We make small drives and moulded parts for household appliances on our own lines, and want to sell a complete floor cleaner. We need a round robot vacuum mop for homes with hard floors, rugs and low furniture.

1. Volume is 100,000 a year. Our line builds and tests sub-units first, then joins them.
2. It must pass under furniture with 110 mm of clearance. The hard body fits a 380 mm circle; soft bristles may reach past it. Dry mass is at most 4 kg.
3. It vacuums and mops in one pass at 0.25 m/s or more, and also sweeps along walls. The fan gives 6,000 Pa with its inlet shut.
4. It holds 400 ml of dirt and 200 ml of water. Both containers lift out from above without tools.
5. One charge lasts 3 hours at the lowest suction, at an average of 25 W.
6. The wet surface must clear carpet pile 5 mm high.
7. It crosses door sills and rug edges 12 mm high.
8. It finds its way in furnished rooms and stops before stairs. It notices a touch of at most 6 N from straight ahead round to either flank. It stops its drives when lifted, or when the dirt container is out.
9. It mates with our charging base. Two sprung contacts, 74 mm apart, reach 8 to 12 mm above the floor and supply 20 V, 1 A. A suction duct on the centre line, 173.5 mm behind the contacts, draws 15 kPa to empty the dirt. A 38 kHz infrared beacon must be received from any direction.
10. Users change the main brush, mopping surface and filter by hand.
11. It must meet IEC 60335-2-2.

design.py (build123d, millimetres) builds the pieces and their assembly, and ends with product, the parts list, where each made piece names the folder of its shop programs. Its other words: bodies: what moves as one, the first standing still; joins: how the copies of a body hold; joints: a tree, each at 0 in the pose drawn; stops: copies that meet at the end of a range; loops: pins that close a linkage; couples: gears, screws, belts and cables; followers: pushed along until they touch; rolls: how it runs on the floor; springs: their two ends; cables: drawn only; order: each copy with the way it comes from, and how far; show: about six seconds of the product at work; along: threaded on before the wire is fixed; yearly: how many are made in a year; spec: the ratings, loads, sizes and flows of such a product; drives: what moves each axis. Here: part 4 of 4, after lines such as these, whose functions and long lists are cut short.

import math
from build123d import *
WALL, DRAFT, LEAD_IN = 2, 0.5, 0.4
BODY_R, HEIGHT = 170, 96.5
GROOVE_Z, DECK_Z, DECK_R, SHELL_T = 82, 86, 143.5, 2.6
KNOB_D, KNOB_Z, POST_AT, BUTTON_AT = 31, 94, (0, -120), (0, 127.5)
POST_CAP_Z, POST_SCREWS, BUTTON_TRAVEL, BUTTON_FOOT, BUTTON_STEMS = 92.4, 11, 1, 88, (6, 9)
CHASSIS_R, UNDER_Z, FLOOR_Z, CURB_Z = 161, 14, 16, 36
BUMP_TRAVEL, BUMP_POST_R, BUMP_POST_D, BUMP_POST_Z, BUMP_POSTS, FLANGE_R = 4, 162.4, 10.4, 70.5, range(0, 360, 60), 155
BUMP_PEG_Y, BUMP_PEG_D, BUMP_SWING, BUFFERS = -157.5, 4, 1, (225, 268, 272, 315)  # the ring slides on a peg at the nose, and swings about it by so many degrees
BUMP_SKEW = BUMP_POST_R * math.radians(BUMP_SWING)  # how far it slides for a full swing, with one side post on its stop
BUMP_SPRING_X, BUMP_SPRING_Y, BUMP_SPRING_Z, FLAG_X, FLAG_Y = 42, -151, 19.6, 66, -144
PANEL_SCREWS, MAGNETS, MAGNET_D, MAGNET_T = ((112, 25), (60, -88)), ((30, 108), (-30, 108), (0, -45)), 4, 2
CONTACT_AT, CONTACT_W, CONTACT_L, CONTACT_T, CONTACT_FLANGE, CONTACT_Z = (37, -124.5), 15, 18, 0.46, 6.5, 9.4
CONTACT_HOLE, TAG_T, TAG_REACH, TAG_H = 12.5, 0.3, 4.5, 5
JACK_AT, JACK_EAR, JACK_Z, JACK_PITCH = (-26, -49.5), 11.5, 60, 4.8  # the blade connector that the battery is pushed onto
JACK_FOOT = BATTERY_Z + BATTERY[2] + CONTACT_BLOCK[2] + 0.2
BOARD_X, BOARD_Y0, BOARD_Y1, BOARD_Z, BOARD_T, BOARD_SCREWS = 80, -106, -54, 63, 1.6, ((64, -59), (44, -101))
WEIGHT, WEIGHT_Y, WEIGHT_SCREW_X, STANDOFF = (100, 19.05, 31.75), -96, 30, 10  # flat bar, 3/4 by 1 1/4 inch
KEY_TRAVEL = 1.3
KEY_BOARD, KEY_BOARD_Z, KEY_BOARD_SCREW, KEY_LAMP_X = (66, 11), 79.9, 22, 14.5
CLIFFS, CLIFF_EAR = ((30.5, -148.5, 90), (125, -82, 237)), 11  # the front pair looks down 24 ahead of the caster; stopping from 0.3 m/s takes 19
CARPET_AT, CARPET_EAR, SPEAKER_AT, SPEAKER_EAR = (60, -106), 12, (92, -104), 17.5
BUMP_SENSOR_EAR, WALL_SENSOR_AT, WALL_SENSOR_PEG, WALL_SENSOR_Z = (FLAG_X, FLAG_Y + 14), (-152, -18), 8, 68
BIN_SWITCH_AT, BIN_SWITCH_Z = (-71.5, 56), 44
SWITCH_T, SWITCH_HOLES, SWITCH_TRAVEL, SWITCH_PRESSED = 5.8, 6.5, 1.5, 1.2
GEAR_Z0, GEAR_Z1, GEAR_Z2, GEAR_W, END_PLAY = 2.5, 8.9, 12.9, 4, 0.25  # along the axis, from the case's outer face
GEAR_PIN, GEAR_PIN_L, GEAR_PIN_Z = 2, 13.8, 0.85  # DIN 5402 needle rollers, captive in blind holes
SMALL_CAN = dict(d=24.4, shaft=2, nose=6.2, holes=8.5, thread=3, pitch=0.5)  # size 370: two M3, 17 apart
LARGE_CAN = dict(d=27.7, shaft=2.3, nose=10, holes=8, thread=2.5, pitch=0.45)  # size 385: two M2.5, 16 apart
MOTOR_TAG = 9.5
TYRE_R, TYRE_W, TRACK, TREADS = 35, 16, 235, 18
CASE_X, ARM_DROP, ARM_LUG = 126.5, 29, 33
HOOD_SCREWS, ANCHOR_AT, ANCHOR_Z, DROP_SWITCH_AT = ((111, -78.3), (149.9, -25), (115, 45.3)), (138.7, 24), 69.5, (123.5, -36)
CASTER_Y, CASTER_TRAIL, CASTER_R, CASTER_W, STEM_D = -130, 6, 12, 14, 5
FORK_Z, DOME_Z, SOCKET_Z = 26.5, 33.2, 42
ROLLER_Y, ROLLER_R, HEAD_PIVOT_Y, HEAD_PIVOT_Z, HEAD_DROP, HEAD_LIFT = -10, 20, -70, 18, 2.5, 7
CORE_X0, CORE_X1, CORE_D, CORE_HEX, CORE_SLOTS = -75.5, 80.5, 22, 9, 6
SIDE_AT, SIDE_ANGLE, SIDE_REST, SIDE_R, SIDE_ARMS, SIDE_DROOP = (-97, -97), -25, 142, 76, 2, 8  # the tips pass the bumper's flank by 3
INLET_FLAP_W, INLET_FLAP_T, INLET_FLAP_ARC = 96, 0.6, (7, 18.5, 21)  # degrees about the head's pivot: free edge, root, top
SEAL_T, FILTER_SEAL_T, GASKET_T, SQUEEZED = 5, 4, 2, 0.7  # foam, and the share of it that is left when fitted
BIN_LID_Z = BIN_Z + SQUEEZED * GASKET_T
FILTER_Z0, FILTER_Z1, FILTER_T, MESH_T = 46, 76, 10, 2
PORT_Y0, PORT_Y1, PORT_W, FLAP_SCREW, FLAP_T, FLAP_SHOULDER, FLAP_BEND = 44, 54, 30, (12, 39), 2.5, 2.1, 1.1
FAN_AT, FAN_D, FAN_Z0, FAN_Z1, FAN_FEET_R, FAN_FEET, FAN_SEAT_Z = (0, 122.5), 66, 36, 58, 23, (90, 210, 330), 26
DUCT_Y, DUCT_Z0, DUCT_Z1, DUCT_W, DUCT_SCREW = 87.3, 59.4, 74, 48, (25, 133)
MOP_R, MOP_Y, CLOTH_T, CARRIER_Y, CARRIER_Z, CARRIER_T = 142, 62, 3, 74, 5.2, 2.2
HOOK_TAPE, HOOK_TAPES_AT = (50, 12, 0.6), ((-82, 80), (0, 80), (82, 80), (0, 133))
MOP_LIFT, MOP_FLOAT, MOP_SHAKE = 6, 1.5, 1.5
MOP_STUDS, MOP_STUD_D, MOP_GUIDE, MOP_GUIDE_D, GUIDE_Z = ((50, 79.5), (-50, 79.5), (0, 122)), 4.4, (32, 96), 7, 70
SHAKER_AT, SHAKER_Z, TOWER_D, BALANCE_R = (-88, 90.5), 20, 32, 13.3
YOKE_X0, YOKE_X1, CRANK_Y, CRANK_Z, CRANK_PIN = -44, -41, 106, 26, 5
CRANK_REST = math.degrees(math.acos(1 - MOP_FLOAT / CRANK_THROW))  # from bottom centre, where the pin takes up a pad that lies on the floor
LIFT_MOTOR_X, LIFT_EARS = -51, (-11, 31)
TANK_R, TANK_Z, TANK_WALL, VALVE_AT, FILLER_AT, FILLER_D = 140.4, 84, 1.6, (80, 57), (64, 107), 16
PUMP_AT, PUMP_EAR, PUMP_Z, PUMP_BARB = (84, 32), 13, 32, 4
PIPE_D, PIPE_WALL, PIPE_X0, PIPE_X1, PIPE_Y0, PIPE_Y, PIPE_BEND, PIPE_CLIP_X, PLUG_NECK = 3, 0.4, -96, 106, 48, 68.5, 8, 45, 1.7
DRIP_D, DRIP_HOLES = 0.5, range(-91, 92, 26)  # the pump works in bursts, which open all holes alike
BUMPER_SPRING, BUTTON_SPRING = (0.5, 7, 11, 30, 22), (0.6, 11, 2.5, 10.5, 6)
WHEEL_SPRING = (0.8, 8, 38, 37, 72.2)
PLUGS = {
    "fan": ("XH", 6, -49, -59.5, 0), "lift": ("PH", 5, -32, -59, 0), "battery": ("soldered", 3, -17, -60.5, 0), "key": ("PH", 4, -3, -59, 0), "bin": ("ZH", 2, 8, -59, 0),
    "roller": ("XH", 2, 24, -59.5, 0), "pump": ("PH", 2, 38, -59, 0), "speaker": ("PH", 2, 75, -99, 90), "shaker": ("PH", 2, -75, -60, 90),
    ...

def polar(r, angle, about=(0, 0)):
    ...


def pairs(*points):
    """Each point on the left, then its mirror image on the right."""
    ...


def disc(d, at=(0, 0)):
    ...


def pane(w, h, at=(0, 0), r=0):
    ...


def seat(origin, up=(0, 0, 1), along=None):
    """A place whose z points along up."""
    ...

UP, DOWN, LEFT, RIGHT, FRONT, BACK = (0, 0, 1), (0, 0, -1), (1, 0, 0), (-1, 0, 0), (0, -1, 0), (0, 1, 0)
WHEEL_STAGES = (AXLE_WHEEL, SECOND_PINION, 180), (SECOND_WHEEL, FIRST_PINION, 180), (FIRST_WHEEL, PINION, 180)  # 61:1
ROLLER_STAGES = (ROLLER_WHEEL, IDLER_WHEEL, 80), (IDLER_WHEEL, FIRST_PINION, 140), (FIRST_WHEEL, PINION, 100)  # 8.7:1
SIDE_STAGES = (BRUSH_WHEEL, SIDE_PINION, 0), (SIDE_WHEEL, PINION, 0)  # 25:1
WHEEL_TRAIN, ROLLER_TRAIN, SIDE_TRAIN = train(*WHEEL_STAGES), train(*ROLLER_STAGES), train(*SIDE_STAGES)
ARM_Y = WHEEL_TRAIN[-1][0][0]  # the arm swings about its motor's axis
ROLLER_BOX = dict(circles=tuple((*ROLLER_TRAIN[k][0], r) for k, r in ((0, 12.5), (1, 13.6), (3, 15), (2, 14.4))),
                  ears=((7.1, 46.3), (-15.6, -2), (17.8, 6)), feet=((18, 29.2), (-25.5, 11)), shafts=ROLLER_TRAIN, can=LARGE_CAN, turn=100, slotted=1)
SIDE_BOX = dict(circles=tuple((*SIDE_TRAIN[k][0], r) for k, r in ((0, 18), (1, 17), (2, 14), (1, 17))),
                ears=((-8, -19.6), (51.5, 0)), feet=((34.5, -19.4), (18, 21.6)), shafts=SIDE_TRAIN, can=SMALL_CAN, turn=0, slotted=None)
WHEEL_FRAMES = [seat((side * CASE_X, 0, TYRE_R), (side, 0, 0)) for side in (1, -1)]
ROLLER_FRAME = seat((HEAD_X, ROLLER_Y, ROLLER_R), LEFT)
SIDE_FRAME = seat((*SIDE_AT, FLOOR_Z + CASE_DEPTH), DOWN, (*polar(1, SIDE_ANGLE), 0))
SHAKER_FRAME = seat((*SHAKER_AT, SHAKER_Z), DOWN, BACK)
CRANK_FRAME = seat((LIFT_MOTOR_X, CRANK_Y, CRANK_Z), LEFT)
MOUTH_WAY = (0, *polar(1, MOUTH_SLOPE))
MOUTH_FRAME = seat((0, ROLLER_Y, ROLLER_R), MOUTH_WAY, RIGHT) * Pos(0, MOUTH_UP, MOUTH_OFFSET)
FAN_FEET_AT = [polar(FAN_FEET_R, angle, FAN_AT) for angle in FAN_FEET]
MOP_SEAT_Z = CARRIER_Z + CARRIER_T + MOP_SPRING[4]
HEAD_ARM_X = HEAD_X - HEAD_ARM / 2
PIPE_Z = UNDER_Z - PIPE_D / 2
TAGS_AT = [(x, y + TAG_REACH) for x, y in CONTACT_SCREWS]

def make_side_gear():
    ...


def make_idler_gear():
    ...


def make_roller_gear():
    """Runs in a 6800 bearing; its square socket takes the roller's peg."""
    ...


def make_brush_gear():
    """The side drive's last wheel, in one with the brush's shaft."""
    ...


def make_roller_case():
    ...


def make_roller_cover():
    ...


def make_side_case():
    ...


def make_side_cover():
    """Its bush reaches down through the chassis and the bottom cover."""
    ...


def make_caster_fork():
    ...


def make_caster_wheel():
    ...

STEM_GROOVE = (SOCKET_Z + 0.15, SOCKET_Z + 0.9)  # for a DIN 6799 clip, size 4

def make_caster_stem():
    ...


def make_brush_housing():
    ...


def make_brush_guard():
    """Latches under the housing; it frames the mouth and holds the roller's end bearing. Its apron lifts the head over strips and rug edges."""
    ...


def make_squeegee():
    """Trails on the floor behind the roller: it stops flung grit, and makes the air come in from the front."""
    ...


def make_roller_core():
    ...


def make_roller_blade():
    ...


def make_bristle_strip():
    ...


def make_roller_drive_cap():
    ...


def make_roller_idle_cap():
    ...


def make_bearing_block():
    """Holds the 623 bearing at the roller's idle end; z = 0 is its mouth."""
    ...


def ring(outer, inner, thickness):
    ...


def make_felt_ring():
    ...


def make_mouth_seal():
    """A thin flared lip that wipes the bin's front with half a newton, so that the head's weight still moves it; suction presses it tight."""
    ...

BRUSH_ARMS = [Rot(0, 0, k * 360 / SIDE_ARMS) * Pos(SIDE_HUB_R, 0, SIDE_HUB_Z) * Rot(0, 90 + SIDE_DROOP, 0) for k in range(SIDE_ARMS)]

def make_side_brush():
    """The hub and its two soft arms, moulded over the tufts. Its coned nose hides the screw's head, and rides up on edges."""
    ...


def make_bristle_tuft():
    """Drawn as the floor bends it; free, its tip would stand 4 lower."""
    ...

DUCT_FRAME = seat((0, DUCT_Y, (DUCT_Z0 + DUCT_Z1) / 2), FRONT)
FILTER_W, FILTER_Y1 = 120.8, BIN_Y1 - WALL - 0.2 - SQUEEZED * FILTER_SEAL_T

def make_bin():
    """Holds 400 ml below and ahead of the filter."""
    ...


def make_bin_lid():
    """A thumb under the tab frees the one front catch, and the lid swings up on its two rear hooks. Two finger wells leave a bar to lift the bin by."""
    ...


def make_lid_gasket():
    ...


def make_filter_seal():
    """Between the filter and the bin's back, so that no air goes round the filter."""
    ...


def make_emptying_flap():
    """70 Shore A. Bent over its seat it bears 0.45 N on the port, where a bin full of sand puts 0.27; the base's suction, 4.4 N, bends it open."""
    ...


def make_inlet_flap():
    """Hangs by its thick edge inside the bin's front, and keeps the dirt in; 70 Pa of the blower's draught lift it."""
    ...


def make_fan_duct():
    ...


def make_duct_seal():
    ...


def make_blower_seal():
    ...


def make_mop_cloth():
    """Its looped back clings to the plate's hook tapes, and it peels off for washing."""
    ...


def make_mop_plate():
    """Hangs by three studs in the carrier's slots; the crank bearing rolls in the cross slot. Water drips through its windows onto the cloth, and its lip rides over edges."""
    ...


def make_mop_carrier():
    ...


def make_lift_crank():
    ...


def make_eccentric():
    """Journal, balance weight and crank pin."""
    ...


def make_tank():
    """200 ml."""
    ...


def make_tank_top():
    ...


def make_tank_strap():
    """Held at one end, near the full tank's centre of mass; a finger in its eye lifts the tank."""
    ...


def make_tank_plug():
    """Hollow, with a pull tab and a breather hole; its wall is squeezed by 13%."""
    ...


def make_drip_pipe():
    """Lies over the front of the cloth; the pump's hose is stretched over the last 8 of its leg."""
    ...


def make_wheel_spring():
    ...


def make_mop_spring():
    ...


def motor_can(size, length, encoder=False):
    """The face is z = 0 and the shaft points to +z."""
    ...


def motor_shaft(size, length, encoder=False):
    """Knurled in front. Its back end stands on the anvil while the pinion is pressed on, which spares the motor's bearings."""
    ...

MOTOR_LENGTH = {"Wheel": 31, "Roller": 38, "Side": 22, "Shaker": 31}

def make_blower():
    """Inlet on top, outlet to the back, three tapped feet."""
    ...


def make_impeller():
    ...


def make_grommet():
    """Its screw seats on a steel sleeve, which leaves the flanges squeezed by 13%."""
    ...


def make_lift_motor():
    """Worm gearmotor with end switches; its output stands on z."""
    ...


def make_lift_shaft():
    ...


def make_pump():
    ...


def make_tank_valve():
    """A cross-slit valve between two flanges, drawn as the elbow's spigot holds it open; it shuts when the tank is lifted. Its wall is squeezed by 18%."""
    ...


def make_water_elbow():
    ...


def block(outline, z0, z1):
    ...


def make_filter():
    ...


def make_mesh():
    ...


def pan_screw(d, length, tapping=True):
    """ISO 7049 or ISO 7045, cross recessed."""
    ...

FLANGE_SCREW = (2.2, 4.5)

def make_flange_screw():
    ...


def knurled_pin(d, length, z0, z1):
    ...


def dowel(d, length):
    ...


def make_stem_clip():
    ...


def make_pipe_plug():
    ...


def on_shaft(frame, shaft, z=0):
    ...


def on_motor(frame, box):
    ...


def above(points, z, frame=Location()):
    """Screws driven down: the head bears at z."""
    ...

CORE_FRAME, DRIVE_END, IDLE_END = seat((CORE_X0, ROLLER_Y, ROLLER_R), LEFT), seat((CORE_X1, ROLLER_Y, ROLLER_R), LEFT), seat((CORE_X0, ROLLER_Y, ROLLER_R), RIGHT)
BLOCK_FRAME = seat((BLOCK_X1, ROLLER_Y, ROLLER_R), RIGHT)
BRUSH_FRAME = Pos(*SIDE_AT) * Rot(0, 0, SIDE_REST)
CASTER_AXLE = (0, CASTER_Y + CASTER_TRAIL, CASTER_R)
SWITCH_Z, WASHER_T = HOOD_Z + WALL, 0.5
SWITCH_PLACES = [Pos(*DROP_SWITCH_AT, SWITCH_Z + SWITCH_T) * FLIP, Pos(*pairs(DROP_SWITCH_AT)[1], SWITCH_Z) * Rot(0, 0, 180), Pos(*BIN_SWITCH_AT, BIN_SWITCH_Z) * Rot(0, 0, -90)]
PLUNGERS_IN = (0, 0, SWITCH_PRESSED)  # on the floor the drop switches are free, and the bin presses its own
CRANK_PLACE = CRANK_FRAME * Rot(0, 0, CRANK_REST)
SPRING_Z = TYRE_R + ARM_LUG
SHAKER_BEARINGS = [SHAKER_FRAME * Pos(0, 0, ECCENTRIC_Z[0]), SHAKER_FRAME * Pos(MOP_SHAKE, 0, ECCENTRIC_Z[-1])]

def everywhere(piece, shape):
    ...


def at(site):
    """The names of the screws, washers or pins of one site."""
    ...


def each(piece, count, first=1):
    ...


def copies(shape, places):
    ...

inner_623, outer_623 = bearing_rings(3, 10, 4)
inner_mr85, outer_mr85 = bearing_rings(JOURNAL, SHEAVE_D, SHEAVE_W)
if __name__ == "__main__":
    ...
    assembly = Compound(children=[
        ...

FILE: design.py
        *copies(make_wheel_spring(), [seat((x, ARM_Y + 4, SPRING_Z), BACK) for x, _ in pairs(ANCHOR_AT)]),  # Wheel spring
        Pos(0, CASTER_Y) * make_caster_fork(),  # Caster fork-1
        Pos(0, CASTER_Y) * make_caster_stem(),  # Caster stem-1
        Pos(0, CASTER_Y, STEM_GROOVE[0] + 0.02) * make_stem_clip(),  # Stem clip-1
        seat(CASTER_AXLE, LEFT) * Pos(0, 0, -10) * knurled_pin(3, 20, 17, 19.6),  # Caster axle-1
        seat(CASTER_AXLE, LEFT) * make_caster_wheel(),  # Caster wheel-1
        Location() * make_brush_housing(),  # Brush housing-1
        Location() * make_brush_guard(),  # Brush guard-1
        seat((0, ROLLER_Y, 0), LEFT) * make_squeegee(),  # Squeegee-1
        MOUTH_FRAME * make_mouth_seal(),  # Mouth seal-1
        *copies(knurled_pin(3, 12, 4.5, 7.5), [seat((x - 6, y, HEAD_PIVOT_Z), LEFT) for x, y in pairs((HEAD_ARM_X, HEAD_PIVOT_Y))]),  # Head pin
        ROLLER_FRAME * make_roller_case(),  # Roller case-1
        ROLLER_FRAME * make_roller_cover(),  # Roller cover-1
        on_motor(ROLLER_FRAME, ROLLER_BOX) * motor_can(LARGE_CAN, MOTOR_LENGTH["Roller"]),  # Roller motor-1
        on_motor(ROLLER_FRAME, ROLLER_BOX) * motor_shaft(LARGE_CAN, MOTOR_LENGTH["Roller"]),  # Roller rotor-1
        on_shaft(ROLLER_FRAME, ROLLER_TRAIN[1]) * make_idler_gear(),  # Idler gear-1
        ROLLER_FRAME * make_roller_gear(),  # Roller gear-1
        CORE_FRAME * make_roller_core(),  # Roller core-1
        *copies(make_roller_blade(), [CORE_FRAME * Rot(0, 0, k * 360 / CORE_SLOTS) for k in range(0, CORE_SLOTS, 2)]),  # Roller blade
        *copies(make_bristle_strip(), [CORE_FRAME * Rot(0, 0, k * 360 / CORE_SLOTS) for k in range(1, CORE_SLOTS, 2)]),  # Bristle strip
        DRIVE_END * make_roller_drive_cap(),  # Roller drive cap-1
        IDLE_END * make_roller_idle_cap(),  # Roller idle cap-1
        *copies(make_felt_ring(), [end * Pos(0, 0, WALL) for end in (DRIVE_END, IDLE_END)]),  # Felt ring
        IDLE_END * Pos(0, 0, -0.3) * knurled_pin(3, 12, 0.4, 6.4),  # Roller pin-1
        BLOCK_FRAME * make_bearing_block(),  # Bearing block-1
        BLOCK_FRAME * Pos(0, 0, 4) * outer_623,  # End bearing outer ring-1
        BLOCK_FRAME * Pos(0, 0, 4) * inner_623,  # End bearing inner ring-1
        SIDE_FRAME * make_side_case(),  # Side case-1
        SIDE_FRAME * make_side_cover(),  # Side cover-1
        on_motor(SIDE_FRAME, SIDE_BOX) * motor_can(SMALL_CAN, MOTOR_LENGTH["Side"]),  # Side motor-1
        on_motor(SIDE_FRAME, SIDE_BOX) * motor_shaft(SMALL_CAN, MOTOR_LENGTH["Side"]),  # Side rotor-1
        on_shaft(SIDE_FRAME, SIDE_TRAIN[1]) * make_side_gear(),  # Side gear-1
        SIDE_FRAME * make_brush_gear(),  # Brush gear-1
        BRUSH_FRAME * make_side_brush(),  # Side brush-1
        *copies(make_bristle_tuft(), [BRUSH_FRAME * arm for arm in BRUSH_ARMS]),  # Bristle tuft
        Location() * make_bin(),  # Bin-1
        Location() * make_bin_lid(),  # Bin lid-1
        Pos(0, 0, BIN_LID_Z - GASKET_T) * make_lid_gasket(),  # Lid gasket-1
        Location() * make_filter(),  # Filter-1
        seat((0, FILTER_Y1, (FILTER_Z0 + FILTER_Z1) / 2), BACK) * make_filter_seal(),  # Filter seal-1
        Location() * make_mesh(),  # Mesh-1
        Pos(0, 0, FLOOR_Z - FLAP_T) * make_emptying_flap(),  # Emptying flap-1
        seat((-INLET_FLAP_W / 2, HEAD_PIVOT_Y, HEAD_PIVOT_Z), LEFT) * make_inlet_flap(),  # Inlet flap-1
        Pos(*FAN_AT) * make_blower(),  # Blower-1
        Pos(*FAN_AT) * make_impeller(),  # Impeller-1
        *copies(make_grommet(), above(FAN_FEET_AT, FAN_SEAT_Z)),  # Grommet
        *copies(ring(disc(4), disc(3.1), 6), above(FAN_FEET_AT, FAN_SEAT_Z - 4)),  # Grommet sleeve
        Pos(*FAN_AT, FAN_Z1) * make_blower_seal(),  # Blower seal-1
        Location() * make_fan_duct(),  # Fan duct-1
        DUCT_FRAME * make_duct_seal(),  # Duct seal-1
        Location() * make_mop_carrier(),  # Mop carrier-1
        Location() * make_mop_plate(),  # Mop plate-1
        Location() * make_mop_cloth(),  # Mop cloth-1
        *copies(block(pane(*HOOK_TAPE[:2], r=1), 0, HOOK_TAPE[2]), above(HOOK_TAPES_AT, CLOTH_T)),  # Hook tape
        *copies(make_mop_spring(), above(pairs(MOP_GUIDE), CARRIER_Z + CARRIER_T)),  # Mop spring
        SHAKER_FRAME * motor_can(SMALL_CAN, MOTOR_LENGTH["Shaker"]),  # Shaker motor-1
        SHAKER_FRAME * motor_shaft(SMALL_CAN, MOTOR_LENGTH["Shaker"]),  # Shaker rotor-1
        SHAKER_FRAME * make_eccentric(),  # Eccentric-1
        *copies(outer_mr85, SHAKER_BEARINGS),  # Shaker bearing outer ring
        *copies(inner_mr85, SHAKER_BEARINGS),  # Shaker bearing inner ring
        CRANK_FRAME * make_lift_motor(),  # Lift motor-1
        CRANK_PLACE * make_lift_shaft(),  # Lift shaft-1
        CRANK_PLACE * make_lift_crank(),  # Lift crank-1
        Location() * make_tank(),  # Tank-1
        Location() * make_tank_top(),  # Tank top-1
        Pos(0, 0, TANK_Z + TANK_WALL) * make_tank_strap(),  # Tank strap-1
        Pos(*FILLER_AT, TANK_Z + TANK_WALL) * make_tank_plug(),  # Tank plug-1
        Pos(*VALVE_AT, FLOOR_Z) * make_tank_valve(),  # Tank valve-1
        Pos(*VALVE_AT) * make_water_elbow(),  # Water elbow-1
        Pos(*PUMP_AT, PUMP_Z) * make_pump(),  # Pump-1
        Pos(0, PIPE_Y, PIPE_Z) * make_drip_pipe(),  # Drip pipe-1
        seat((PIPE_X0, PIPE_Y, PIPE_Z), LEFT) * make_pipe_plug(),  # Pipe plug-1
        *everywhere("Gear pin", dowel(GEAR_PIN, GEAR_PIN_L)),  # Gear pin
        *everywhere("Screw 2.9x9.5", pan_screw(2.9, 9.5)),  # Screw 2.9x9.5
        *everywhere("Screw 2.9x13", pan_screw(2.9, 13)),  # Screw 2.9x13
        *everywhere("Screw 2.2x6.5", pan_screw(2.2, 6.5)),  # Screw 2.2x6.5
        *everywhere("Screw 2.2x9.5", pan_screw(2.2, 9.5)),  # Screw 2.2x9.5
        *everywhere("Screw 2.2x13", pan_screw(2.2, 13)),  # Screw 2.2x13
        *everywhere("Flange screw", make_flange_screw()),  # Flange screw
        *everywhere("Screw M2.5x5", pan_screw(2.5, 5, False)),  # Screw M2.5x5
        *everywhere("Screw M3x5", pan_screw(3, 5, False)),  # Screw M3x5
        *everywhere("Screw M3x6", pan_screw(3, 6, False)),  # Screw M3x6
        *everywhere("Screw M3x12", pan_screw(3, 12, False)),  # Screw M3x12
        *everywhere("Screw M4x8", pan_screw(4, 8, False)),  # Screw M4x8
        *everywhere("Washer M3", ring(disc(7), disc(3.2), WASHER_T)),  # Washer M3
    ])


# ======== The product

GREY, DARK, BLACK, TINTED = "#77787b plastic", "#353638 plastic", "black plastic", "#232426 plastic"
MADE = [
    ("PC-ABS V0", BLACK, ["Chassis", "Bottom cover"]),  # they enclose the battery
    ("ABS", GREY, ["Front panel", "Lid", "Centre disc", "Post cap", "Button"]),
    ("ABS", DARK, ["Bumper skirt", "Bumper rim", "Top cover", "Brush guard", "Wheel"]),
    ("ABS", BLACK, ["Left wheel hood", "Right wheel hood", "Wheel case", "Brush housing", "Sensor shelf", "Fan duct", "Bin lid"]),
    ("ABS", "blue plastic", ["Tank", "Tank top"]),
    ("acetal (POM)", "blue plastic", ["Side case", "Side cover"]),
    ("PA6-GF30", BLACK, ["Left wheel cover", "Right wheel cover", "Roller case", "Roller cover", "Mop plate"]),  # the roller's case bears its motor's heat
    ("ABS", "orange plastic", ["Roller core", "Roller drive cap", "Roller idle cap"]),
    ("PC", TINTED, ["Front window", "Side window", "Post lens"]),
    ("PC", "clear", ["Bin"]),
    ("acetal (POM)", "white plastic", ["First gear", "Axle gear", "Roller gear", "Side gear", "Lift crank", "Bearing block", "Caster wheel"]),
    ("PA6", "#d8d2bd plastic", ["Second gear", "Idler gear", "Brush gear"]),
    ("PA6", BLACK, ["Caster fork"]),
    ("TPE", "black rubber", ["Tyre", "Roller blade", "Squeegee", "Mouth seal", "Inlet flap"]),
    ("TPU", "black rubber", ["Side brush", "Tank strap"]),
    ("silicone", "#9a9a9a rubber", ["Tank plug", "Emptying flap"]),
    ("foam", "black foam", ["Lid gasket", "Filter seal", "Duct seal", "Blower seal"]),
    ("felt", "grey felt", ["Felt ring", "Mop cloth"]),  # the cloth is a non-woven microfibre
    ("zinc", "zinc steel", ["Mop carrier"]),  # stiff enough without ribs, for which the lift leaves no room
    ("mild steel S235", "zinc steel", ["Counterweight"]),
    ("galvanised steel DX51D", "zinc steel", ["Board screen"]),
    ("PET", "white plastic", ["Insulating film"]),
    ("brass C360", "brass", ["Motor pinion", "Roller pinion"]),
    ("brass C260", "nickel", ["Charging plate"]),
    ("sintered stainless steel", "stainless steel", ["Eccentric"]),
    ("cold-heading steel C10C", "zinc steel", ["Caster stem"]),
    ("stainless steel 304", "stainless steel", ["Drip pipe", "Mop spring"]),
    ("spring steel", "steel", ["Wheel spring", "Bumper spring", "Button spring"]),
    ("FR4", "green", ["Main board", "Key board"]),
]
STANDARD = {
    "Screw 2.9x9.5": "TAPPING 2.9x9.5", "Screw 2.9x13": "TAPPING 2.9x13", "Screw 2.2x6.5": "TAPPING 2.2x6.5", "Screw 2.2x9.5": "TAPPING 2.2x9.5", "Screw 2.2x13": "TAPPING 2.2x13",
    **{f"Screw {size}": f"ISO7045 {size}" for size in ("M2.5x5", "M3x5", "M3x6", "M3x12", "M4x8")}, "Washer M3": "ISO7089 M3", "Stem clip": "DIN6799 4", "Magnet": f"MAGNET {MAGNET_D}x{MAGNET_T}",
    "Bearing outer ring": "BEARING 6800", "Bearing inner ring": "BEARING 6800", "End bearing outer ring": "BEARING 623", "End bearing inner ring": "BEARING 623",
}


def thread(start, end, d=3, pitch=0.5, male=False):
    return {"male": male, "d": d, "pitch": pitch, "from": list(start), "to": list(end)}


def unit(name, material, finish, grams, threads=()):
    return {"bought": name, "material": material, "finish": finish, "grams": grams, **({"threads": threads} if threads else {})}


def dc_motor(role, name, can, rotor, size=SMALL_CAN):
    tapped = [thread((0, y, 0), (0, y, -4), size["thread"], size["pitch"]) for y in (size["holes"], -size["holes"])]
    return {f"{role} motor": unit(name, "steel", "zinc steel", can, tapped), f"{role} rotor": unit(name, "steel", "steel", rotor)}


BLOWER, LIFT_MOTOR, KEY_SWITCH = "brushless blower motor 14.4 V 55 W 34000 rpm 6000 Pa with driver", "worm gear motor 12 V 1 W 20 rpm with two end switches", "soft key switch 6 x 6, closes at 0.5 of 1.3 mm travel, 24 V 50 mA"
SHAKER_BEARING = "stainless ball bearing SMR85-2RS, 5 x 8 x 2.5"
MICROSWITCH = "detector microswitch, closes at 0.5 of 1.5 mm travel, 30 V 0.1 A"
BLOWER_TAPS = [thread((*polar(FAN_FEET_R, angle), FAN_SEAT_Z + 2), (*polar(FAN_FEET_R, angle), FAN_Z0)) for angle in FAN_FEET]
BLOWER_TAPS += [thread((x, y - FAN_AT[1], DUCT_Z0), (x, y - FAN_AT[1], FAN_Z1 - 3.4)) for x, y in pairs(DUCT_SCREW)]
UNITS = {
    **dc_motor("Wheel", "DC motor 370 14.4 V 6 W 6000 rpm with Hall encoder", 56, 2.5),
    **dc_motor("Roller", "DC motor 385 14.4 V 14 W 11000 rpm", 77, 1.5, LARGE_CAN),
    **dc_motor("Side", "DC motor 24.4 x 22, 14.4 V 2 W 5000 rpm", 35, 0.8),
    **dc_motor("Shaker", "DC motor 370 14.4 V 4 W 3600 rpm", 51, 1),
    "Blower": unit(BLOWER, "PBT-GF30", BLACK, 155, BLOWER_TAPS), "Impeller": unit(BLOWER, "PBT-GF30", "white plastic", 12),
    "Lift motor": unit(LIFT_MOTOR, "steel", "zinc steel", 19), "Lift shaft": unit(LIFT_MOTOR, "steel", "steel", 1),

    "Key switch": unit(KEY_SWITCH, "PA6", BLACK, 0.3), "Key plunger": unit(KEY_SWITCH, "PA6", "white plastic", 0.05),
    "Battery": unit("lithium-ion battery pack 4S2P 14.4 V 5200 mAh with protection and thermistor", "PVC", "blue plastic", 400),
    "Pump": unit("diaphragm water pump 12 V 2 W with spring-loaded anti-siphon valve, opens at 5 kPa", "PP", "white plastic", 32),
    "Water elbow": unit("hose elbow 2.5 mm with spigot and mounting ear", "PP", "white plastic", 0.4),
    "Tank valve": unit("silicone cross-slit valve for a 7.6 hole", "silicone", "#9a9a9a rubber", 0.25),
    "Battery connector": unit("three-blade battery connector 10 A", "PA6-GF30", BLACK, 2.5),
    "Standoff": unit("hexagon standoff M3 x 10, male and female", "brass C360", "brass", 2, [thread((0, 0, 0), (0, 0, -4.5), male=True), thread((0, 0, STANDOFF), (0, 0, STANDOFF - 8))]),
    "Shaker bearing outer ring": unit(SHAKER_BEARING, "stainless steel 420", "stainless steel", 0.25), "Shaker bearing inner ring": unit(SHAKER_BEARING, "stainless steel 420", "stainless steel", 0.15),
    "Hook tape": unit("self-adhesive low-profile hook tape 50 x 12", "PA6", BLACK, 0.2),
    "Ring tag": unit("angled crimp ring terminal for a 2.2 screw", "brass C260", "nickel", 0.2),
    "Flange screw": unit("thread-forming flange screw 2.2 x 4.5", "stainless steel 304", "stainless steel", 0.3, [thread((0, 0, 0), (0, 0, -FLANGE_SCREW[1]), FLANGE_SCREW[0], -0.8, True)]),
    "Gear pin": unit("hardened needle roller DIN 5402 2 x 13.8", "steel", "steel", 0.34),
    "Caster axle": unit("knurled pin 3 x 20", "steel", "steel", 1.1),
    "Head pin": unit("centre-knurled pin 3 x 12", "steel", "steel", 0.66),
    "Roller pin": unit("half-knurled pin 3 x 12", "steel", "steel", 0.66),
    "Grommet sleeve": unit("steel spacer 3.1 x 4 x 6", "steel", "zinc steel", 0.24),
    "Board spacer": unit("nylon spacer 3.2 x 6 x 3", "PA6", "white plastic", 0.07),
    "Grommet": unit("rubber grommet 4 x 6 x 9", "rubber NBR", "black rubber", 0.3),
    "Filter": unit("pleated HEPA filter cassette 121 x 30 x 10", "ABS", "white plastic", 14),
    "Mesh": unit("framed mesh pre-filter 121 x 30", "PP", "grey plastic", 4),
    "Bristle strip": unit("nylon strip brush 156 long", "PA6", BLACK, 4),
    "Bristle tuft": unit("nylon bristle tuft 2.6 x 52", "PA6", BLACK, 0.2),
    "Range sensor": unit("solid-state lidar module 5 V 1 W", "PC", BLACK, 28),
    "Wall sensor": unit("infrared distance sensor 3.3 V", "PC", BLACK, 4),
    "Cliff sensor": unit("infrared cliff sensor 3.3 V", "PC", BLACK, 3),
    "Bump sensor": unit("slotted optical sensor 3.3 V", "PC", BLACK, 1.5),
    "Carpet sensor": unit("ultrasonic carpet sensor module 5 V", "PC", BLACK, 6),
    "Dock receiver": unit("infrared receiver module 38 kHz 3.3 V", "FR4", "green", 2),
    "Speaker": unit("speaker 28 mm 8 ohm 1 W", "ABS", BLACK, 9),
    "Microswitch": unit(MICROSWITCH, "PBT-GF30", BLACK, 1), "Switch plunger": unit(MICROSWITCH, "acetal (POM)", "red plastic", 0.06),
    "Pipe plug": unit("necked silicone plug 2.2 x 7", "silicone", "white rubber", 0.05),
}


def xyz(place):
    return [round(v, 3) for v in place.position]


def hinge(name, on, place, axis, **more):
    return {"name": name, "type": "hinge", "on": on, "moves": name, "at": list(place), "axis": list(axis), **more}


def slide(name, on, place, axis, **more):
    return {**hinge(name, on, place, axis, **more), "type": "slide"}


def put(names, way=UP, travel=120, **more):
    return {"put": [names] if isinstance(names, str) else list(names), "from": list(way), "travel": travel, **more}


def group(name, first, *steps):
    return {"group": name, "steps": [{"put": [first] if isinstance(first, str) else list(first)}, *steps]}


def against(way):
    return [-v for v in way]


def ratio(stages):
    return math.prod(wheel[1] / pinion[1] for wheel, pinion, _ in stages)


def geared(name, on, frame, shafts, stages, axis, output, chain):
    """Joints and couples of a gear train. chain: body and gear of each shaft after the output."""
    joints = [hinge(body, on, xyz(on_shaft(frame, shaft, GEAR_Z1)), axis) for (body, _), shaft in zip(chain, shafts[1:])]
    links = [(name, output), *chain]
    couples = [{"follows": b[0], "drive": a[0], "ratio": -wheel[1] / pinion[1], "between": [b[1], a[1]]} for a, b, (wheel, pinion, _) in zip(links, links[1:], stages)]
    return joints, couples


def motor_steps(name, motor, rotor, pinion, out):
    return [put([motor, rotor], against(out)), put(at(f"{name} motor"), out), put(pinion, out), put(at(f"{name} pins"), out)]


bodies, joints, couples, joins, stops, springs, drives, modules = {"frame": ["Chassis-1"]}, [], [], [], [], [], [], []

for k, name, side in ((1, "left", 1), (2, "right", -1)):
    frame, out, cover, hood = WHEEL_FRAMES[k - 1], (side, 0, 0), f"{name.title()} wheel cover-1", f"{name.title()} wheel hood-1"
    arm, wheel, case = f"{name} arm", f"{name} wheel", f"Wheel case-{k}"
    chain = [(f"{name} second gear", f"Second gear-{k}"), (f"{name} first gear", f"First gear-{k}"), (f"{name} rotor", f"Motor pinion-{k}")]
    bodies |= {arm: [case, cover, f"Wheel motor-{k}", f"Bearing outer ring-{k}", *at(f"{name} pins"), *at(f"{name} motor"), *at(f"{name} cover")],
               wheel: [f"Axle gear-{k}", f"Bearing inner ring-{k}", f"Wheel-{k}", f"Tyre-{k}", *at(wheel)], **{body: [gear] for body, gear in chain}}
    bodies[f"{name} rotor"].append(f"Wheel rotor-{k}")
    gear_joints, gear_couples = geared(wheel, arm, frame, WHEEL_TRAIN, WHEEL_STAGES, LEFT, f"Axle gear-{k}", chain)
    joints += [hinge(arm, "frame", (side * CASE_X, ARM_Y, TYRE_R), LEFT, range=[-ARM_DROP, 0], lifted=True, holds_by="load"), hinge(wheel, arm, (side * TRACK / 2, 0, TYRE_R), LEFT), *gear_joints]
    couples += gear_couples
    stops += [{"joint": arm, "at": 0, "between": [case, hood]}, {"joint": arm, "at": -ARM_DROP, "between": [cover, hood]}]
    springs.append({"copy": f"Wheel spring-{k}", "from": [arm, [side * ANCHOR_AT[0], ARM_Y + 4, SPRING_Z]], "to": ["frame", [side * ANCHOR_AT[0], ARM_Y + 4 + WHEEL_SPRING[4], SPRING_Z]]})
    joins += [[f"Tyre-{k}", f"Wheel-{k}", "overmould"], [f"Motor pinion-{k}", f"Wheel rotor-{k}", "press"], [f"Bearing outer ring-{k}", case, "press"], [f"Bearing inner ring-{k}", f"Axle gear-{k}", "press"],
              *([pin, case, "press"] for pin in at(f"{name} pins"))]
    drives.append({"joint": wheel, "by": [f"Wheel motor-{k}", f"Wheel rotor-{k}"], "rated": 0.25, "peak": 1, "speed": 490, "brake": False})
    modules += [group(wheel, f"Wheel-{k}", put(f"Tyre-{k}", out)),
                group(arm, case, put([f"Bearing outer ring-{k}", f"Bearing inner ring-{k}"], against(out)), *motor_steps(name, f"Wheel motor-{k}", f"Wheel rotor-{k}", f"Motor pinion-{k}", out),
                      put([f"First gear-{k}", f"Axle gear-{k}"], out), put(f"Second gear-{k}", out), put(cover, out), put(at(f"{name} cover"), out), put(f"@{wheel}", against(out)), put(at(wheel), against(out)))]

ROLLER_CHAIN = [("roller idler", "Idler gear-1"), ("roller first gear", "First gear-3"), ("roller rotor", "Roller pinion-1")]
SIDE_CHAIN = [("side gear", "Side gear-1"), ("side rotor", "Motor pinion-3")]
roller_joints, roller_couples = geared("roller", "brush head", ROLLER_FRAME, ROLLER_TRAIN, ROLLER_STAGES, LEFT, "Roller gear-1", ROLLER_CHAIN)
side_joints, side_couples = geared("side brush", "frame", SIDE_FRAME, SIDE_TRAIN, SIDE_STAGES, UP, "Brush gear-1", SIDE_CHAIN)
STRIPS = [*each("Roller blade", 3), *each("Bristle strip", 3)]
SWITCHES = [("left drop switch", BACK, "Left wheel cover-1"), ("right drop switch", BACK, "Right wheel cover-1"), ("bin switch", RIGHT, "Bin-1")]  # the way each is pressed, and by what
WINDOWS, HOOK_TAPES = ["Front window-1", *each("Side window", 2)], each("Hook tape", len(HOOK_TAPES_AT))

bodies |= {
    "bumper": ["Bumper skirt-1", "Bumper rim-1", *WINDOWS, *at("bumper")],
    "caster": ["Caster fork-1", "Caster stem-1", "Stem clip-1", "Caster axle-1"], "caster wheel": ["Caster wheel-1"],
    "brush head": ["Brush housing-1", "Brush guard-1", "Squeegee-1", "Mouth seal-1", *each("Head pin", 2), "Roller case-1", "Roller cover-1", "Roller motor-1", "Bearing outer ring-3", "Bearing block-1",
                   "End bearing outer ring-1", *at("roller pins"), *at("roller motor"), *at("roller cover"), *at("roller feet")],
    "roller": ["Roller gear-1", "Bearing inner ring-3", "Roller core-1", *STRIPS, "Roller drive cap-1", "Roller idle cap-1", *each("Felt ring", 2), "Roller pin-1", "End bearing inner ring-1"],
    "roller idler": ["Idler gear-1"], "roller first gear": ["First gear-3"], "roller rotor": ["Roller pinion-1", "Roller rotor-1"],
    "side brush": ["Brush gear-1", "Side brush-1", *each("Bristle tuft", SIDE_ARMS), *at("side brush")], "side gear": ["Side gear-1"], "side rotor": ["Motor pinion-3", "Side rotor-1"],
    "fan": ["Impeller-1"],
    "lift crank": ["Lift shaft-1", "Lift crank-1"], "mop lift": ["Mop carrier-1", *each("Mop spring", 2), "Shaker motor-1", "Shaker bearing outer ring-1", *at("shaker motor")],  # only the springs' lower ends ride on it
    "shaker": ["Shaker rotor-1", "Eccentric-1", *each("Shaker bearing inner ring", 2)], "crank bearing": ["Shaker bearing outer ring-2"],
    "mop shake": ["Mop plate-1", *HOOK_TAPES, *at("mop plate")], "cloth": ["Mop cloth-1"],
    "button": ["Button-1", *at("button")], "key": ["Key plunger-1"],
    **{name: [f"Switch plunger-{k}"] for k, (name, _, _) in enumerate(SWITCHES, 1)},
    "lid": ["Lid-1", "Centre disc-1", *each("Magnet", 3, 4), *at("disc")],
    # Lid, mesh and filter come out of the bin by hand, and the two flaps bend open
    "bin": ["Bin-1", "Bin lid-1", "Lid gasket-1", "Filter-1", "Filter seal-1", "Mesh-1", "Emptying flap-1", "Inlet flap-1", *at("flap")],
    "tank": ["Tank-1", "Tank top-1", "Tank plug-1", "Tank valve-1", "Tank strap-1", *at("tank strap")],
}
joints += [
    {**slide("bumper", "frame", (0, BUMP_PEG_Y, UNDER_Z), BACK), "type": "turn-slide", "about": UP,
     "range": {"slide": [0, BUMP_TRAVEL], "turn": [-BUMP_SWING, BUMP_SWING]}, "after": {"bumper.slide": BUMP_SKEW}},
    hinge("caster", "frame", (0, CASTER_Y, DOME_Z), UP), hinge("caster wheel", "caster", CASTER_AXLE, LEFT),  # greased, as are all gears and the guides of mop and bumper
    hinge("brush head", "frame", (0, HEAD_PIVOT_Y, HEAD_PIVOT_Z), LEFT, range=[-HEAD_DROP, HEAD_LIFT], lifted=True, holds_by="load"),  # the roller rests on the floor
    hinge("roller", "brush head", (0, ROLLER_Y, ROLLER_R), LEFT), *roller_joints,
    hinge("side brush", "frame", (*SIDE_AT, FLOOR_Z), UP), *side_joints,
    hinge("fan", "frame", (*FAN_AT, FAN_Z0), UP),
    hinge("lift crank", "frame", xyz(CRANK_FRAME), LEFT, range=[-CRANK_REST, 180 - CRANK_REST]),  # it mops at the lower end
    slide("mop lift", "frame", (0, MOP_GUIDE[1], CRANK_Z), UP, range=[-MOP_FLOAT, MOP_LIFT], lifted=True),
    hinge("shaker", "mop lift", xyz(SHAKER_FRAME), UP), hinge("crank bearing", "shaker", xyz(SHAKER_BEARINGS[1]), UP),
    slide("mop shake", "mop lift", (*MOP_STUDS[2], CARRIER_Z), LEFT, range=[-MOP_SHAKE, MOP_SHAKE]),
    slide("cloth", "mop shake", (0, MOP_GUIDE[1], CLOTH_T), DOWN, range=[0, 30], loose=True),  # it sticks to the hook tapes
    slide("button", "frame", (*BUTTON_AT, DECK_Z), DOWN, range=[0, BUTTON_TRAVEL]),
    slide("key", "frame", (*BUTTON_AT, DECK_Z), DOWN, range=[0, KEY_TRAVEL]),
    *(slide(name, "frame", xyz(place), way, range=[-depth, SWITCH_TRAVEL - depth]) for (name, way, _), place, depth in zip(SWITCHES, SWITCH_PLACES, PLUNGERS_IN)),
    slide("lid", "frame", (0, 0, DECK_Z), UP, range=[0, 130], loose=True),  # three pairs of magnets, 3 N each, hold it down
    slide("bin", "frame", (0, 50, FLOOR_Z), UP, range=[0, 90], loose=True, after={"lid": 130}),
    slide("tank", "frame", (*VALVE_AT, FLOOR_Z), UP, range=[0, 90], loose=True, after={"lid": 130}),
]
stops += [
    *({"joint": "bumper.slide", "at": end, "between": ["Bumper skirt-1", "Chassis-1"]} for end in (0, BUMP_TRAVEL)),
    {"joint": "brush head", "at": -HEAD_DROP, "between": ["Brush housing-1", "Bottom cover-1"]}, {"joint": "brush head", "at": HEAD_LIFT, "between": ["Roller case-1", "Top cover-1"]},
    {"joint": "button", "at": 0, "between": [at("button")[0], "Top cover-1"]}, {"joint": "button", "at": BUTTON_TRAVEL, "between": ["Button-1", "Top cover-1"]},
]
springs += [
    *({"copy": f"Bumper spring-{k}", "from": ["bumper", [x, y, BUMP_SPRING_Z]], "to": ["frame", [x, y + BUMPER_SPRING[4], BUMP_SPRING_Z]]} for k, (x, y) in enumerate(pairs((BUMP_SPRING_X, BUMP_SPRING_Y)), 1)),
    *({"copy": f"Mop spring-{k}", "from": ["mop lift", [*guide, CARRIER_Z + CARRIER_T]], "to": ["frame", [*guide, MOP_SEAT_Z]]} for k, guide in enumerate(pairs(MOP_GUIDE), 1)),
    {"copy": "Button spring-1", "from": ["frame", [*BUTTON_AT, DECK_Z]], "to": ["button", [*BUTTON_AT, DECK_Z + BUTTON_SPRING[4]]]},
]
joins += [
    *([magnet, "Top cover-1", "glue"] for magnet in each("Magnet", 3)), *([magnet, "Lid-1", "glue"] for magnet in each("Magnet", 3, 4)),
    ["Post cap-1", "Post lens-1", "glue"], ["Key switch-1", "Key board-1", "solder"],
    ["Caster stem-1", "Caster fork-1", "press"], ["Caster axle-1", "Caster fork-1", "press"],
    *([pin, "Brush housing-1", "press"] for pin in each("Head pin", 2)), ["Brush guard-1", "Brush housing-1", "snap"], ["Mouth seal-1", "Brush housing-1", "glue"], ["Squeegee-1", "Brush guard-1", "glue"],
    *([pin, "Roller case-1", "press"] for pin in at("roller pins")), ["Bearing outer ring-3", "Roller case-1", "press"], ["Roller pinion-1", "Roller rotor-1", "press"],
    ["Bearing inner ring-3", "Roller gear-1", "press"], ["Roller drive cap-1", "Roller core-1", "glue"], ["Roller idle cap-1", "Roller core-1", "glue"],
    ["Roller pin-1", "Roller idle cap-1", "press"], ["End bearing inner ring-1", "Roller pin-1", "press"], ["End bearing outer ring-1", "Bearing block-1", "press"],
    ["Felt ring-1", "Roller drive cap-1", "glue"], ["Felt ring-2", "Roller idle cap-1", "glue"],
    [*at("side pins"), "Side case-1", "press"], ["Motor pinion-3", "Side rotor-1", "press"], *(["Side brush-1", tuft, "overmould"] for tuft in each("Bristle tuft", SIDE_ARMS)),
    ["Bin lid-1", "Bin-1", "snap"], ["Lid gasket-1", "Bin lid-1", "glue"], ["Filter seal-1", "Filter-1", "glue"], ["Duct seal-1", "Fan duct-1", "glue"],
    ["Eccentric-1", "Shaker rotor-1", "press"], ["Lift crank-1", "Lift shaft-1", "press"],
    *([ring, "Eccentric-1", "glue"] for ring in each("Shaker bearing inner ring", 2)), ["Shaker bearing outer ring-1", "Mop carrier-1", "glue"],
    *([tape, "Mop plate-1", "glue"] for tape in HOOK_TAPES), ["Inlet flap-1", "Bin-1", "glue"],
    ["Tank top-1", "Tank-1", "weld"], ["Tank plug-1", "Tank top-1", "press"],  # welded by ultrasound; the plug is pulled out by hand for filling
    ["Tank valve-1", "Tank-1", "press"],  # buttoned in between its flanges
    ["Drip pipe-1", "Chassis-1", "snap"], ["Pipe plug-1", "Drip pipe-1", "press"],
]
drives += [
    {"joint": "roller", "by": ["Roller motor-1", "Roller rotor-1"], "rated": 0.06, "peak": 0.2, "speed": 7200, "brake": False},
    {"joint": "side brush", "by": ["Side motor-1", "Side rotor-1"], "rated": 0.04, "peak": 0.15, "speed": 1200, "brake": False},
    {"joint": "fan", "by": ["Blower-1", "Impeller-1"], "rated": 0.015, "peak": 0.025, "speed": 204000, "brake": False},  # its top speed, with the inlet shut
    {"joint": "lift crank", "by": ["Lift motor-1", "Lift shaft-1"], "rated": 0.1, "peak": 0.25, "speed": 120, "brake": False},
    {"joint": "shaker", "by": ["Shaker motor-1", "Shaker rotor-1"], "rated": 0.008, "peak": 0.03, "speed": 18000, "brake": False},
]
modules += [
    group("caster", "Caster fork-1", put("Caster stem-1", DOWN), put("Caster wheel-1", DOWN), put("Caster axle-1", LEFT)),
    group("roller drive", "Roller case-1", put(["Bearing outer ring-3", "Bearing inner ring-3"], LEFT), *motor_steps("roller", "Roller motor-1", "Roller rotor-1", "Roller pinion-1", LEFT),
          put(["First gear-3", "Roller gear-1"], LEFT), put("Idler gear-1", LEFT), put("Roller cover-1", LEFT), put(at("roller cover"), LEFT)),
    group("brush head", "Brush housing-1", put("Head pin-1", LEFT), put("Head pin-2", RIGHT), put("@roller drive", LEFT), put(at("roller feet"), LEFT), put("Mouth seal-1", MOUTH_WAY)),
    group("roller", "Roller core-1", put(STRIPS, LEFT, 170), put("Roller drive cap-1", LEFT), put("Roller idle cap-1", RIGHT), put("Felt ring-1", LEFT), put("Felt ring-2", RIGHT),
          put("Roller pin-1", RIGHT), put(["End bearing outer ring-1", "End bearing inner ring-1"], RIGHT), put("Bearing block-1", RIGHT)),
    group("side drive", "Side case-1", *motor_steps("side", "Side motor-1", "Side rotor-1", "Motor pinion-3", DOWN), put("Side gear-1", DOWN), put("Brush gear-1", DOWN), put("Side cover-1", DOWN), put(at("side cover"), DOWN)),
    group("side brush", each("Bristle tuft", SIDE_ARMS), put("Side brush-1")),
    group("blower", ["Blower-1", "Impeller-1"], put("Blower seal-1"), put("Fan duct-1"), put(at("duct")), put("Duct seal-1", FRONT)),
    group("eccentric", "Eccentric-1", *(put([f"Shaker bearing outer ring-{k}", f"Shaker bearing inner ring-{k}"], way) for k, way in ((1, UP), (2, DOWN)))),
    group("mop", "Mop carrier-1", put(["Shaker motor-1", "Shaker rotor-1"]), put(at("shaker motor"), DOWN), put("@eccentric", DOWN), put("Mop plate-1", DOWN), put(HOOK_TAPES, DOWN),
          put(at("mop plate")), put(each("Mop spring", 2))),
    group("lift", ["Lift motor-1", "Lift shaft-1"], put("Lift crank-1", LEFT)),
    group("drip pipe", "Drip pipe-1", put("Pipe plug-1", RIGHT)),
    group("key", "Key board-1", put(["Key switch-1", "Key plunger-1"])),
    group("top", "Top cover-1", put(each("Magnet", 3)), put("Front panel-1"), put(at("front panel"), DOWN), put("Post lens-1"), put("Post cap-1"), put("Dock receiver-1", DOWN), put(at("post"), DOWN),
          put("Button spring-1"), put("Button-1"), put(at("button"), DOWN), put("@key", DOWN), put(at("key board"), DOWN), put("Wall sensor-1", DOWN), put(at("wall sensor"), DOWN)),
    group("guard", "Brush guard-1", put("Squeegee-1", DOWN)),
    group("filter", "Filter-1", put("Filter seal-1", BACK)),
    group("bin lid", "Bin lid-1", put("Lid gasket-1", DOWN)),
    group("bin", "Bin-1", put("Emptying flap-1", DOWN), put(at("flap"), DOWN), put("Inlet flap-1"), put("Mesh-1"), put("@filter"), put("@bin lid")),
    group("tank", "Tank-1", put("Tank valve-1"), put("Tank top-1"), put("Tank strap-1"), put(at("tank strap")), put("Tank plug-1")),
    group("lid", "Lid-1", put(each("Magnet", 3, 4), DOWN), put("Centre disc-1"), put(at("disc"), DOWN)),
]
final_assembly = [
    {"put": ["Chassis-1"]},
    put([*each("Cliff sensor", 4), *each("Bump sensor", 2), "Carpet sensor-1", "Speaker-1"]), put(at("sensors")),
    put(each("Grommet", 3)), put(each("Grommet sleeve", 3)), put("@blower"), put("Counterweight-1"), put(each("Standoff", 2)), put("Pump-1"), put(at("pump")),
    put(at("counterweight"), DOWN), put(at("blower washers"), DOWN), put(at("blower"), DOWN),
    put(each("Charging plate", 2), DOWN), put(each("Ring tag", 2), DOWN), put(at("charging plates"), DOWN),  # the charging harness hangs from above, its tags through their slots
    put("Water elbow-1", DOWN), put(at("elbow"), DOWN), put("@drip pipe", DOWN), put("@caster", DOWN), put("@mop", DOWN),
    put("Stem clip-1", RIGHT, path=[[-10, 0, 0], [0, 0, 80]]), put("@lift", RIGHT, path=[[-6, 0, 0], [0, 0, 100]]), put(at("lift motor")),
    put("@left arm"), put("@right arm"), put(["Left wheel hood-1", "Right wheel hood-1"]), put(at("hoods")),
    put(each("Wheel spring", 2)), put(at("anchor washers")), put(at("anchors")), *(put([f"Microswitch-{k}", f"Switch plunger-{k}"]) for k in (1, 2, 3)), put(at("switches")),
    put("@side drive"), put(at("side feet")),
    put("Board screen-1"), put("Insulating film-1"), put(each("Board spacer", 4)), put("Main board-1"), put(at("board back") + at("board front")), put("Battery connector-1"), put(at("battery connector")),
    put("@brush head", DOWN), put("Battery-1", DOWN), put("Bottom cover-1", DOWN), put(at("bottom cover"), DOWN), put("Bumper skirt-1", DOWN),
    put(each("Bumper spring", 2)), put("Sensor shelf-1"), put("Range sensor-1"), put(at("range sensor")),  # every harness is plugged in now, while the main board lies open and switched off
    put("@top"), put(WINDOWS), put("Bumper rim-1"), put(at("top cover") + at("bumper"), DOWN),
    put("@roller", RIGHT, path=[[-6.3, 0, 0], [0, 0, -80]]), put("@guard", DOWN), put("@side brush", DOWN), put(at("side brush"), DOWN), put("Mop cloth-1", DOWN),
    put("@bin"), put("@tank"), put("@lid"),
]


def lead(d, finish, corners, moving=None, bend=3.5):
    """A cable along straight runs with bends of so many diameters; its end may ride on a moving body."""
    corners = [Vector(*corner) for corner in corners]
    ways = [(b - a).normalized() for a, b in zip(corners, corners[1:])]
    points = [(corners[0], ways[0])]
    for corner, before, after in zip(corners[1:], ways, ways[1:]):
        back = bend * d * math.tan(math.radians(before.get_angle(after)) / 2)
        points += [(corner - before * back, before), (corner + after * back, after)]
    points.append((corners[-1], ways[-1]))
    if moving:
        del points[-3:-1]  # the last bend hangs free, as slack
    owners = ["frame"] * (len(points) - 1) + [moving or "frame"]
    return {"d": d, "finish": finish, "through": [[owner, [round(v, 2) for v in point], [round(v, 3) for v in way]] for owner, (point, way) in zip(owners, points)]}


def core(plug, pin, d, finish, z, *way, moving=None):
    """Rises from its plug on the main board, pin from the plug's middle, to height z; points of the way without a height run at z."""
    _, _, x, y, turn = PLUGS[plug]
    start = polar(pin, turn, (x, y))
    return lead(d, finish, [(*start, BOARD_Z + BOARD_T), (*start, z), *((*point, z)[:3] for point in way)], moving)


def twin(plug, pins, d, finish, z, *way, apart, moving=None):
    """A lead and its black return, which lies on it and ends apart from it."""
    way, second = [Vector((*point, z)[:3]) for point in way], []
    for k, point in enumerate(way):
        ending = k >= len(way) - 2
        level = point.Z == z or point.Z > 70 and not ending
        second.append(point + Vector(0, 0, d * (level or not ending)) + Vector(apart) * (ending or not level))
    return [core(plug, pins[0], d, finish, z, *way, moving=moving), core(plug, pins[1], d, BLACK, z + d, *map(tuple, second), moving=moving)]


def drop(point, z):
    """Across to a place, then straight down onto it."""
    return tuple(point[:2]), (*point[:2], z)


def tags(place, role):
    """A motor's first solder tag, and the step to its second."""
    first, second = ((place * Pos(*at, -MOTOR_LENGTH[role] - 2)).position for at in pairs((MOTOR_TAG, 0)))
    return tuple(first), tuple(second - first)


RED, GREY_WIRE, YELLOW, HOSE = "red plastic", "grey plastic", "yellow plastic", "white rubber"
(ROLLER_TAG, ROLLER_STEP), (SIDE_TAG, SIDE_STEP), (SHAKER_TAG, SHAKER_STEP) = tags(on_motor(ROLLER_FRAME, ROLLER_BOX), "Roller"), tags(on_motor(SIDE_FRAME, SIDE_BOX), "Side"), tags(SHAKER_FRAME, "Shaker")
ENCODER_X = CASE_X - MOTOR_LENGTH["Wheel"] - 1.3
TAG_TOP = UNDER_Z - CONTACT_T - TAG_T + TAG_H

# Rails: BATT 14.4 V, 8 A peak, from the battery's blade connector through a 10 A fuse; VBAT from BATT through the main switch, a MOSFET that the key turns on and the controller
#   holds on or drops (off, the pack gives under 0.1 mA); DOCK 20 V, 1 A, from the charging plates; a BQ24610 charges BATT from it by itself, also from flat, with 0.9 A to 16.8 V;
#   5 V, 2 A, from the step-down converter, which VBAT or DOCK feeds, so that the dock wakes the robot; 3.3 V, 0.8 A, from the regulator.
#   Each load has the harness named in PLUGS; its signal cores run in the coloured lead
# left wheel, right wheel: motor on a DRV8870 bridge (limited to 1.1 A), Hall encoder and drop switch on 3.3 V
# lift: worm gear motor on a third DRV8870 (0.33 A), with its two end switches
# roller (2.5 A peak), side, shaker, pump: low-side MOSFETs with flyback diodes; shunts tell the controller when one of the first three jams; pump and lift are pulsed down to their 12 V
# fan: VBAT (3.8 A, two pins a pole), PWM and speed signal to the blower's own driver
# left floor, right floor: two cliff sensors and a bump sensor each; wall, dock, bin, key: 3.3 V inputs; range, carpet: 5 V; speaker: amplifier
# There are no brakes and no stop button: the controller stops the drives when a wheel drops or the bin is out, and the watchdog's reset leaves them off.
# After reversing, it holds the first 50 mm forward to 0.15 m/s, since the caster still leads and the front floor sensors are only 12 mm ahead of it.
cables = [
    *(core("battery", k * JACK_PITCH, d, finish, 75, *drop((JACK_AT[0] + k * JACK_PITCH, JACK_AT[1]), JACK_FOOT + 7)) for k, d, finish in ((-1, 2, RED), (0, 1.2, YELLOW), (1, 2, BLACK))),
    *(core("charge", pin, 1.6, finish, z, *way, (x, y - 6), (x, y - 6, 50), (x, y, 30), (x, y, TAG_TOP))
      for pin, finish, z, way, (x, y) in ((-1.25, RED, 79, (), TAGS_AT[1]), (1.25, BLACK, 79.6, [(TAGS_AT[0][0], -100.5)], TAGS_AT[0]))),
    *twin("roller", (1.25, -1.25), 1.6, RED, 79, (25, ROLLER_TAG[1]), (25, *ROLLER_TAG[1:]), ROLLER_TAG, apart=ROLLER_STEP, moving="brush head"),
    *twin("pump", (-1, 1), 1.3, RED, 77.5, (38, 0), (74, 0), *drop((PUMP_AT[0] - 3, PUMP_AT[1]), PUMP_Z + 38), apart=(6, 0, 0)),
    *twin("speaker", (-1, 1), 1.2, GREY_WIRE, 75.8, *drop(SPEAKER_AT, 24), apart=(0, 4, 0)),
    *twin("fan", (-5, 0), 1.6, RED, 79, (-51, -22), (-71, 0, 77.5), (-71, 96, 77.5), (-56, FAN_AT[1] - 1.5, 47), (-FAN_D / 2, FAN_AT[1] - 1.5, 47), apart=(0, 3, 0)),
    *twin("lift", (-4, -2), 1.3, YELLOW, 76.2, (-35, -46), (-35, -28, 74.3), (-67, 0, 74.3), (-67, 90, 74.3), (LIFT_MOTOR_X - 6, 128, 64), (LIFT_MOTOR_X - 6, 128, CRANK_Z + 6), apart=(0, 3, 0)),
    *twin("key", (-1, 3), 1.2, GREY_WIRE, 75.8, (-3, -46), (-3, -14, 71.6), (-76, -4, 71.6), (-76, 106, 71.6), (-52, BUTTON_AT[1] - 1, KEY_BOARD_Z - 0.7), (-KEY_BOARD[0] / 2, BUTTON_AT[1] - 1, KEY_BOARD_Z - 0.7), apart=(0, 2, 0)),
    *twin("bin", (-0.75, 0.75), 1, GREY_WIRE, 75.8, (8, -46), (8, -8, 71.6), (-68.5, 2, 71.6), (-68.5, 18, 58), (-69.5, 32, BIN_SWITCH_Z + 2), (-69.5, BIN_SWITCH_AT[1] - 9.65, BIN_SWITCH_Z + 2), apart=(0, 0, 2)),
    *twin("shaker", (-1, 1), 1.3, RED, 76.2, (-84, -40), (-84, 40), (-88, 62), *drop(SHAKER_TAG, SHAKER_TAG[2]), apart=SHAKER_STEP, moving="mop lift"),
    *twin("side", (1, -1), 0.9, RED, 74.8, *drop(SIDE_TAG, SIDE_TAG[2]), apart=SIDE_STEP),
    *twin("wall", (-2, 2), 1.2, GREY_WIRE, 75.6, *drop((WALL_SENSOR_AT[0], WALL_SENSOR_AT[1] - 20), WALL_SENSOR_Z), apart=(0, 3, 0)),
    *twin("carpet", (-2, 2), 1.2, GREY_WIRE, 75.8, (44, -110), *drop((CARPET_AT[0], CARPET_AT[1] - 6), 26), apart=(-2, 1.5, 0)),
    *twin("range", (-3, 3), 1.3, YELLOW, 76.2, (17, -112), (17, -122, 58), (17, -135, 58), apart=(2, 0, 0)),
    *twin("dock", (2, -2), 1.2, GREY_WIRE, 76.2, (-19, -82), (40, -82), (40, -92), (-1, -92), (-1, POST_AT[1] + 6), apart=(2, 0, 0)),  # its loop lets the top cover stand open
    lead(4, HOSE, [(VALVE_AT[0], VALVE_AT[1] - 8, 11), (VALVE_AT[0], PUMP_AT[1], 11), (VALVE_AT[0], PUMP_AT[1], PUMP_Z - 7)]),
    lead(4, HOSE, [(PUMP_AT[0] + PUMP_BARB, PUMP_AT[1], PUMP_Z - 7), (PUMP_AT[0] + PUMP_BARB, PUMP_AT[1], 10.6), (PIPE_X1, PIPE_Y0 - 6.5, 11.6), (PIPE_X1, PIPE_Y0 + 0.5, PIPE_Z)], bend=2.5),  # 2.5 bore
]
for name, side in (("left", 1), ("right", -1)):
    wheel, floor, bump = f"{name} wheel", f"{name} floor", side * FLAG_X
    cables += [
        *twin(wheel, (-7, -5), 1.6, YELLOW, 78.4, (side * ENCODER_X, -80), *drop((side * ENCODER_X, ARM_Y - 1.5), TYRE_R + SMALL_CAN["d"] / 2 - 0.6), apart=(0, 3, 0), moving=f"{name} arm"),
        *twin(wheel, (5, 7), 1.2, GREY_WIRE, 75.8, (side * 86, -70), (side * 108, -66, 64), (side * 110, -38, SWITCH_Z + 2), (side * (DROP_SWITCH_AT[0] - 3.15), -38, SWITCH_Z + 2), apart=(0, 0, 2)),
        *twin(floor, (-side * 5, -side * 3), 1.2, GREY_WIRE, 77, (side * 52, -128), (side * 50, CLIFFS[0][1] - 3, 60), (side * CLIFFS[0][0], CLIFFS[0][1] - 3, 60), (side * CLIFFS[0][0], CLIFFS[0][1] - 3, 28), apart=(side * 2, -1, 0)),
        *twin(floor, (side * 3, side * 5), 1.2, GREY_WIRE, 78, *drop((side * CLIFFS[1][0], CLIFFS[1][1]), 28), apart=(-side, -2, 0)),
        *twin(floor, (-side, side), 1.2, GREY_WIRE, 78.2, *drop((bump, FLAG_Y + 7), 25), apart=(side * 2, 1, 0)),
    ]

product = {
    "name": "Round robot vacuum mop",
    "yearly": 100000,
    "pieces": {**{name: {"folder": name.lower().replace(" ", "_"), "material": material, "finish": finish} for material, finish, names in MADE for name in names},
               **{name: {"bought": size} for name, size in STANDARD.items()}, **UNITS},
    "bodies": bodies,
    "joins": joins,
    "joints": joints,
    "stops": stops,
    "couples": couples + roller_couples + side_couples,
    "loops": [{"type": "slot", "between": ["mop shake", "crank bearing"], "at": [SHAKER_AT[0], SHAKER_AT[1] + MOP_SHAKE, 10], "axis": UP, "along": BACK}],
    "followers": [{"joint": "key", "between": ["Key plunger-1", "Button-1"], "toward": -1}, {"joint": "mop lift", "between": ["Mop carrier-1", "Lift crank-1"], "toward": -1},
                  *({"joint": name, "between": [f"Switch plunger-{k}", presser], "toward": -1} for k, (name, _, presser) in enumerate(SWITCHES, 1))],
    "springs": springs,
    "drives": drives,
    "rolls": {"along": FRONT, "wheels": [["left wheel", "Tyre-1"], ["right wheel", "Tyre-2"], ["caster wheel", "Caster wheel-1"]]},
    "cables": cables,
    "order": modules + final_assembly,
    "show": [{"move": {"button": BUTTON_TRAVEL}, "seconds": 0.3}, {"move": {"button": 0}, "seconds": 0.3},
             {"move": {"roll": 400, "roller": 2160, "side brush": 1080, "fan": 3600, "shaker": 2160}, "seconds": 2.4, "steady": True},
             {"move": {"bumper.slide": BUMP_SKEW, "bumper.turn": BUMP_SWING}, "seconds": 0.2}, {"move": {"bumper.slide": BUMP_TRAVEL, "bumper.turn": 0}, "seconds": 0.2},
             {"move": {"roll": 250, "bumper.slide": 0, "lift crank": 180 - CRANK_REST, "brush head": HEAD_LIFT - 1, "roller": 3240, "side brush": 1620, "fan": 5400}, "seconds": 1.5},
             {"move": {"lid": 130}, "seconds": 0.8}, {"move": {"bin": 80, "tank": 60}, "seconds": 0.8}],
    "spec": {"size": [2 * BODY_R, 2 * BODY_R, HEIGHT], "grams": 3500,
             "volts": 14.4, "watts": 25, "run_hours": 3,  # at the lowest suction; at the highest it draws about 95 W
             "flows": [{"of": "water", "bar": 0.01, "in": [*FILLER_AT, TANK_Z - 8], "out": [VALVE_AT[0], VALVE_AT[1] - 7, 11], "bore": 1.5},
                       {"of": "water", "bar": 0.1, "in": [PIPE_X1, PIPE_Y0 + 1, PIPE_Z], "out": [DRIP_HOLES[0], PIPE_Y, PIPE_Z - 1.3], "bore": DRIP_D}]},
}
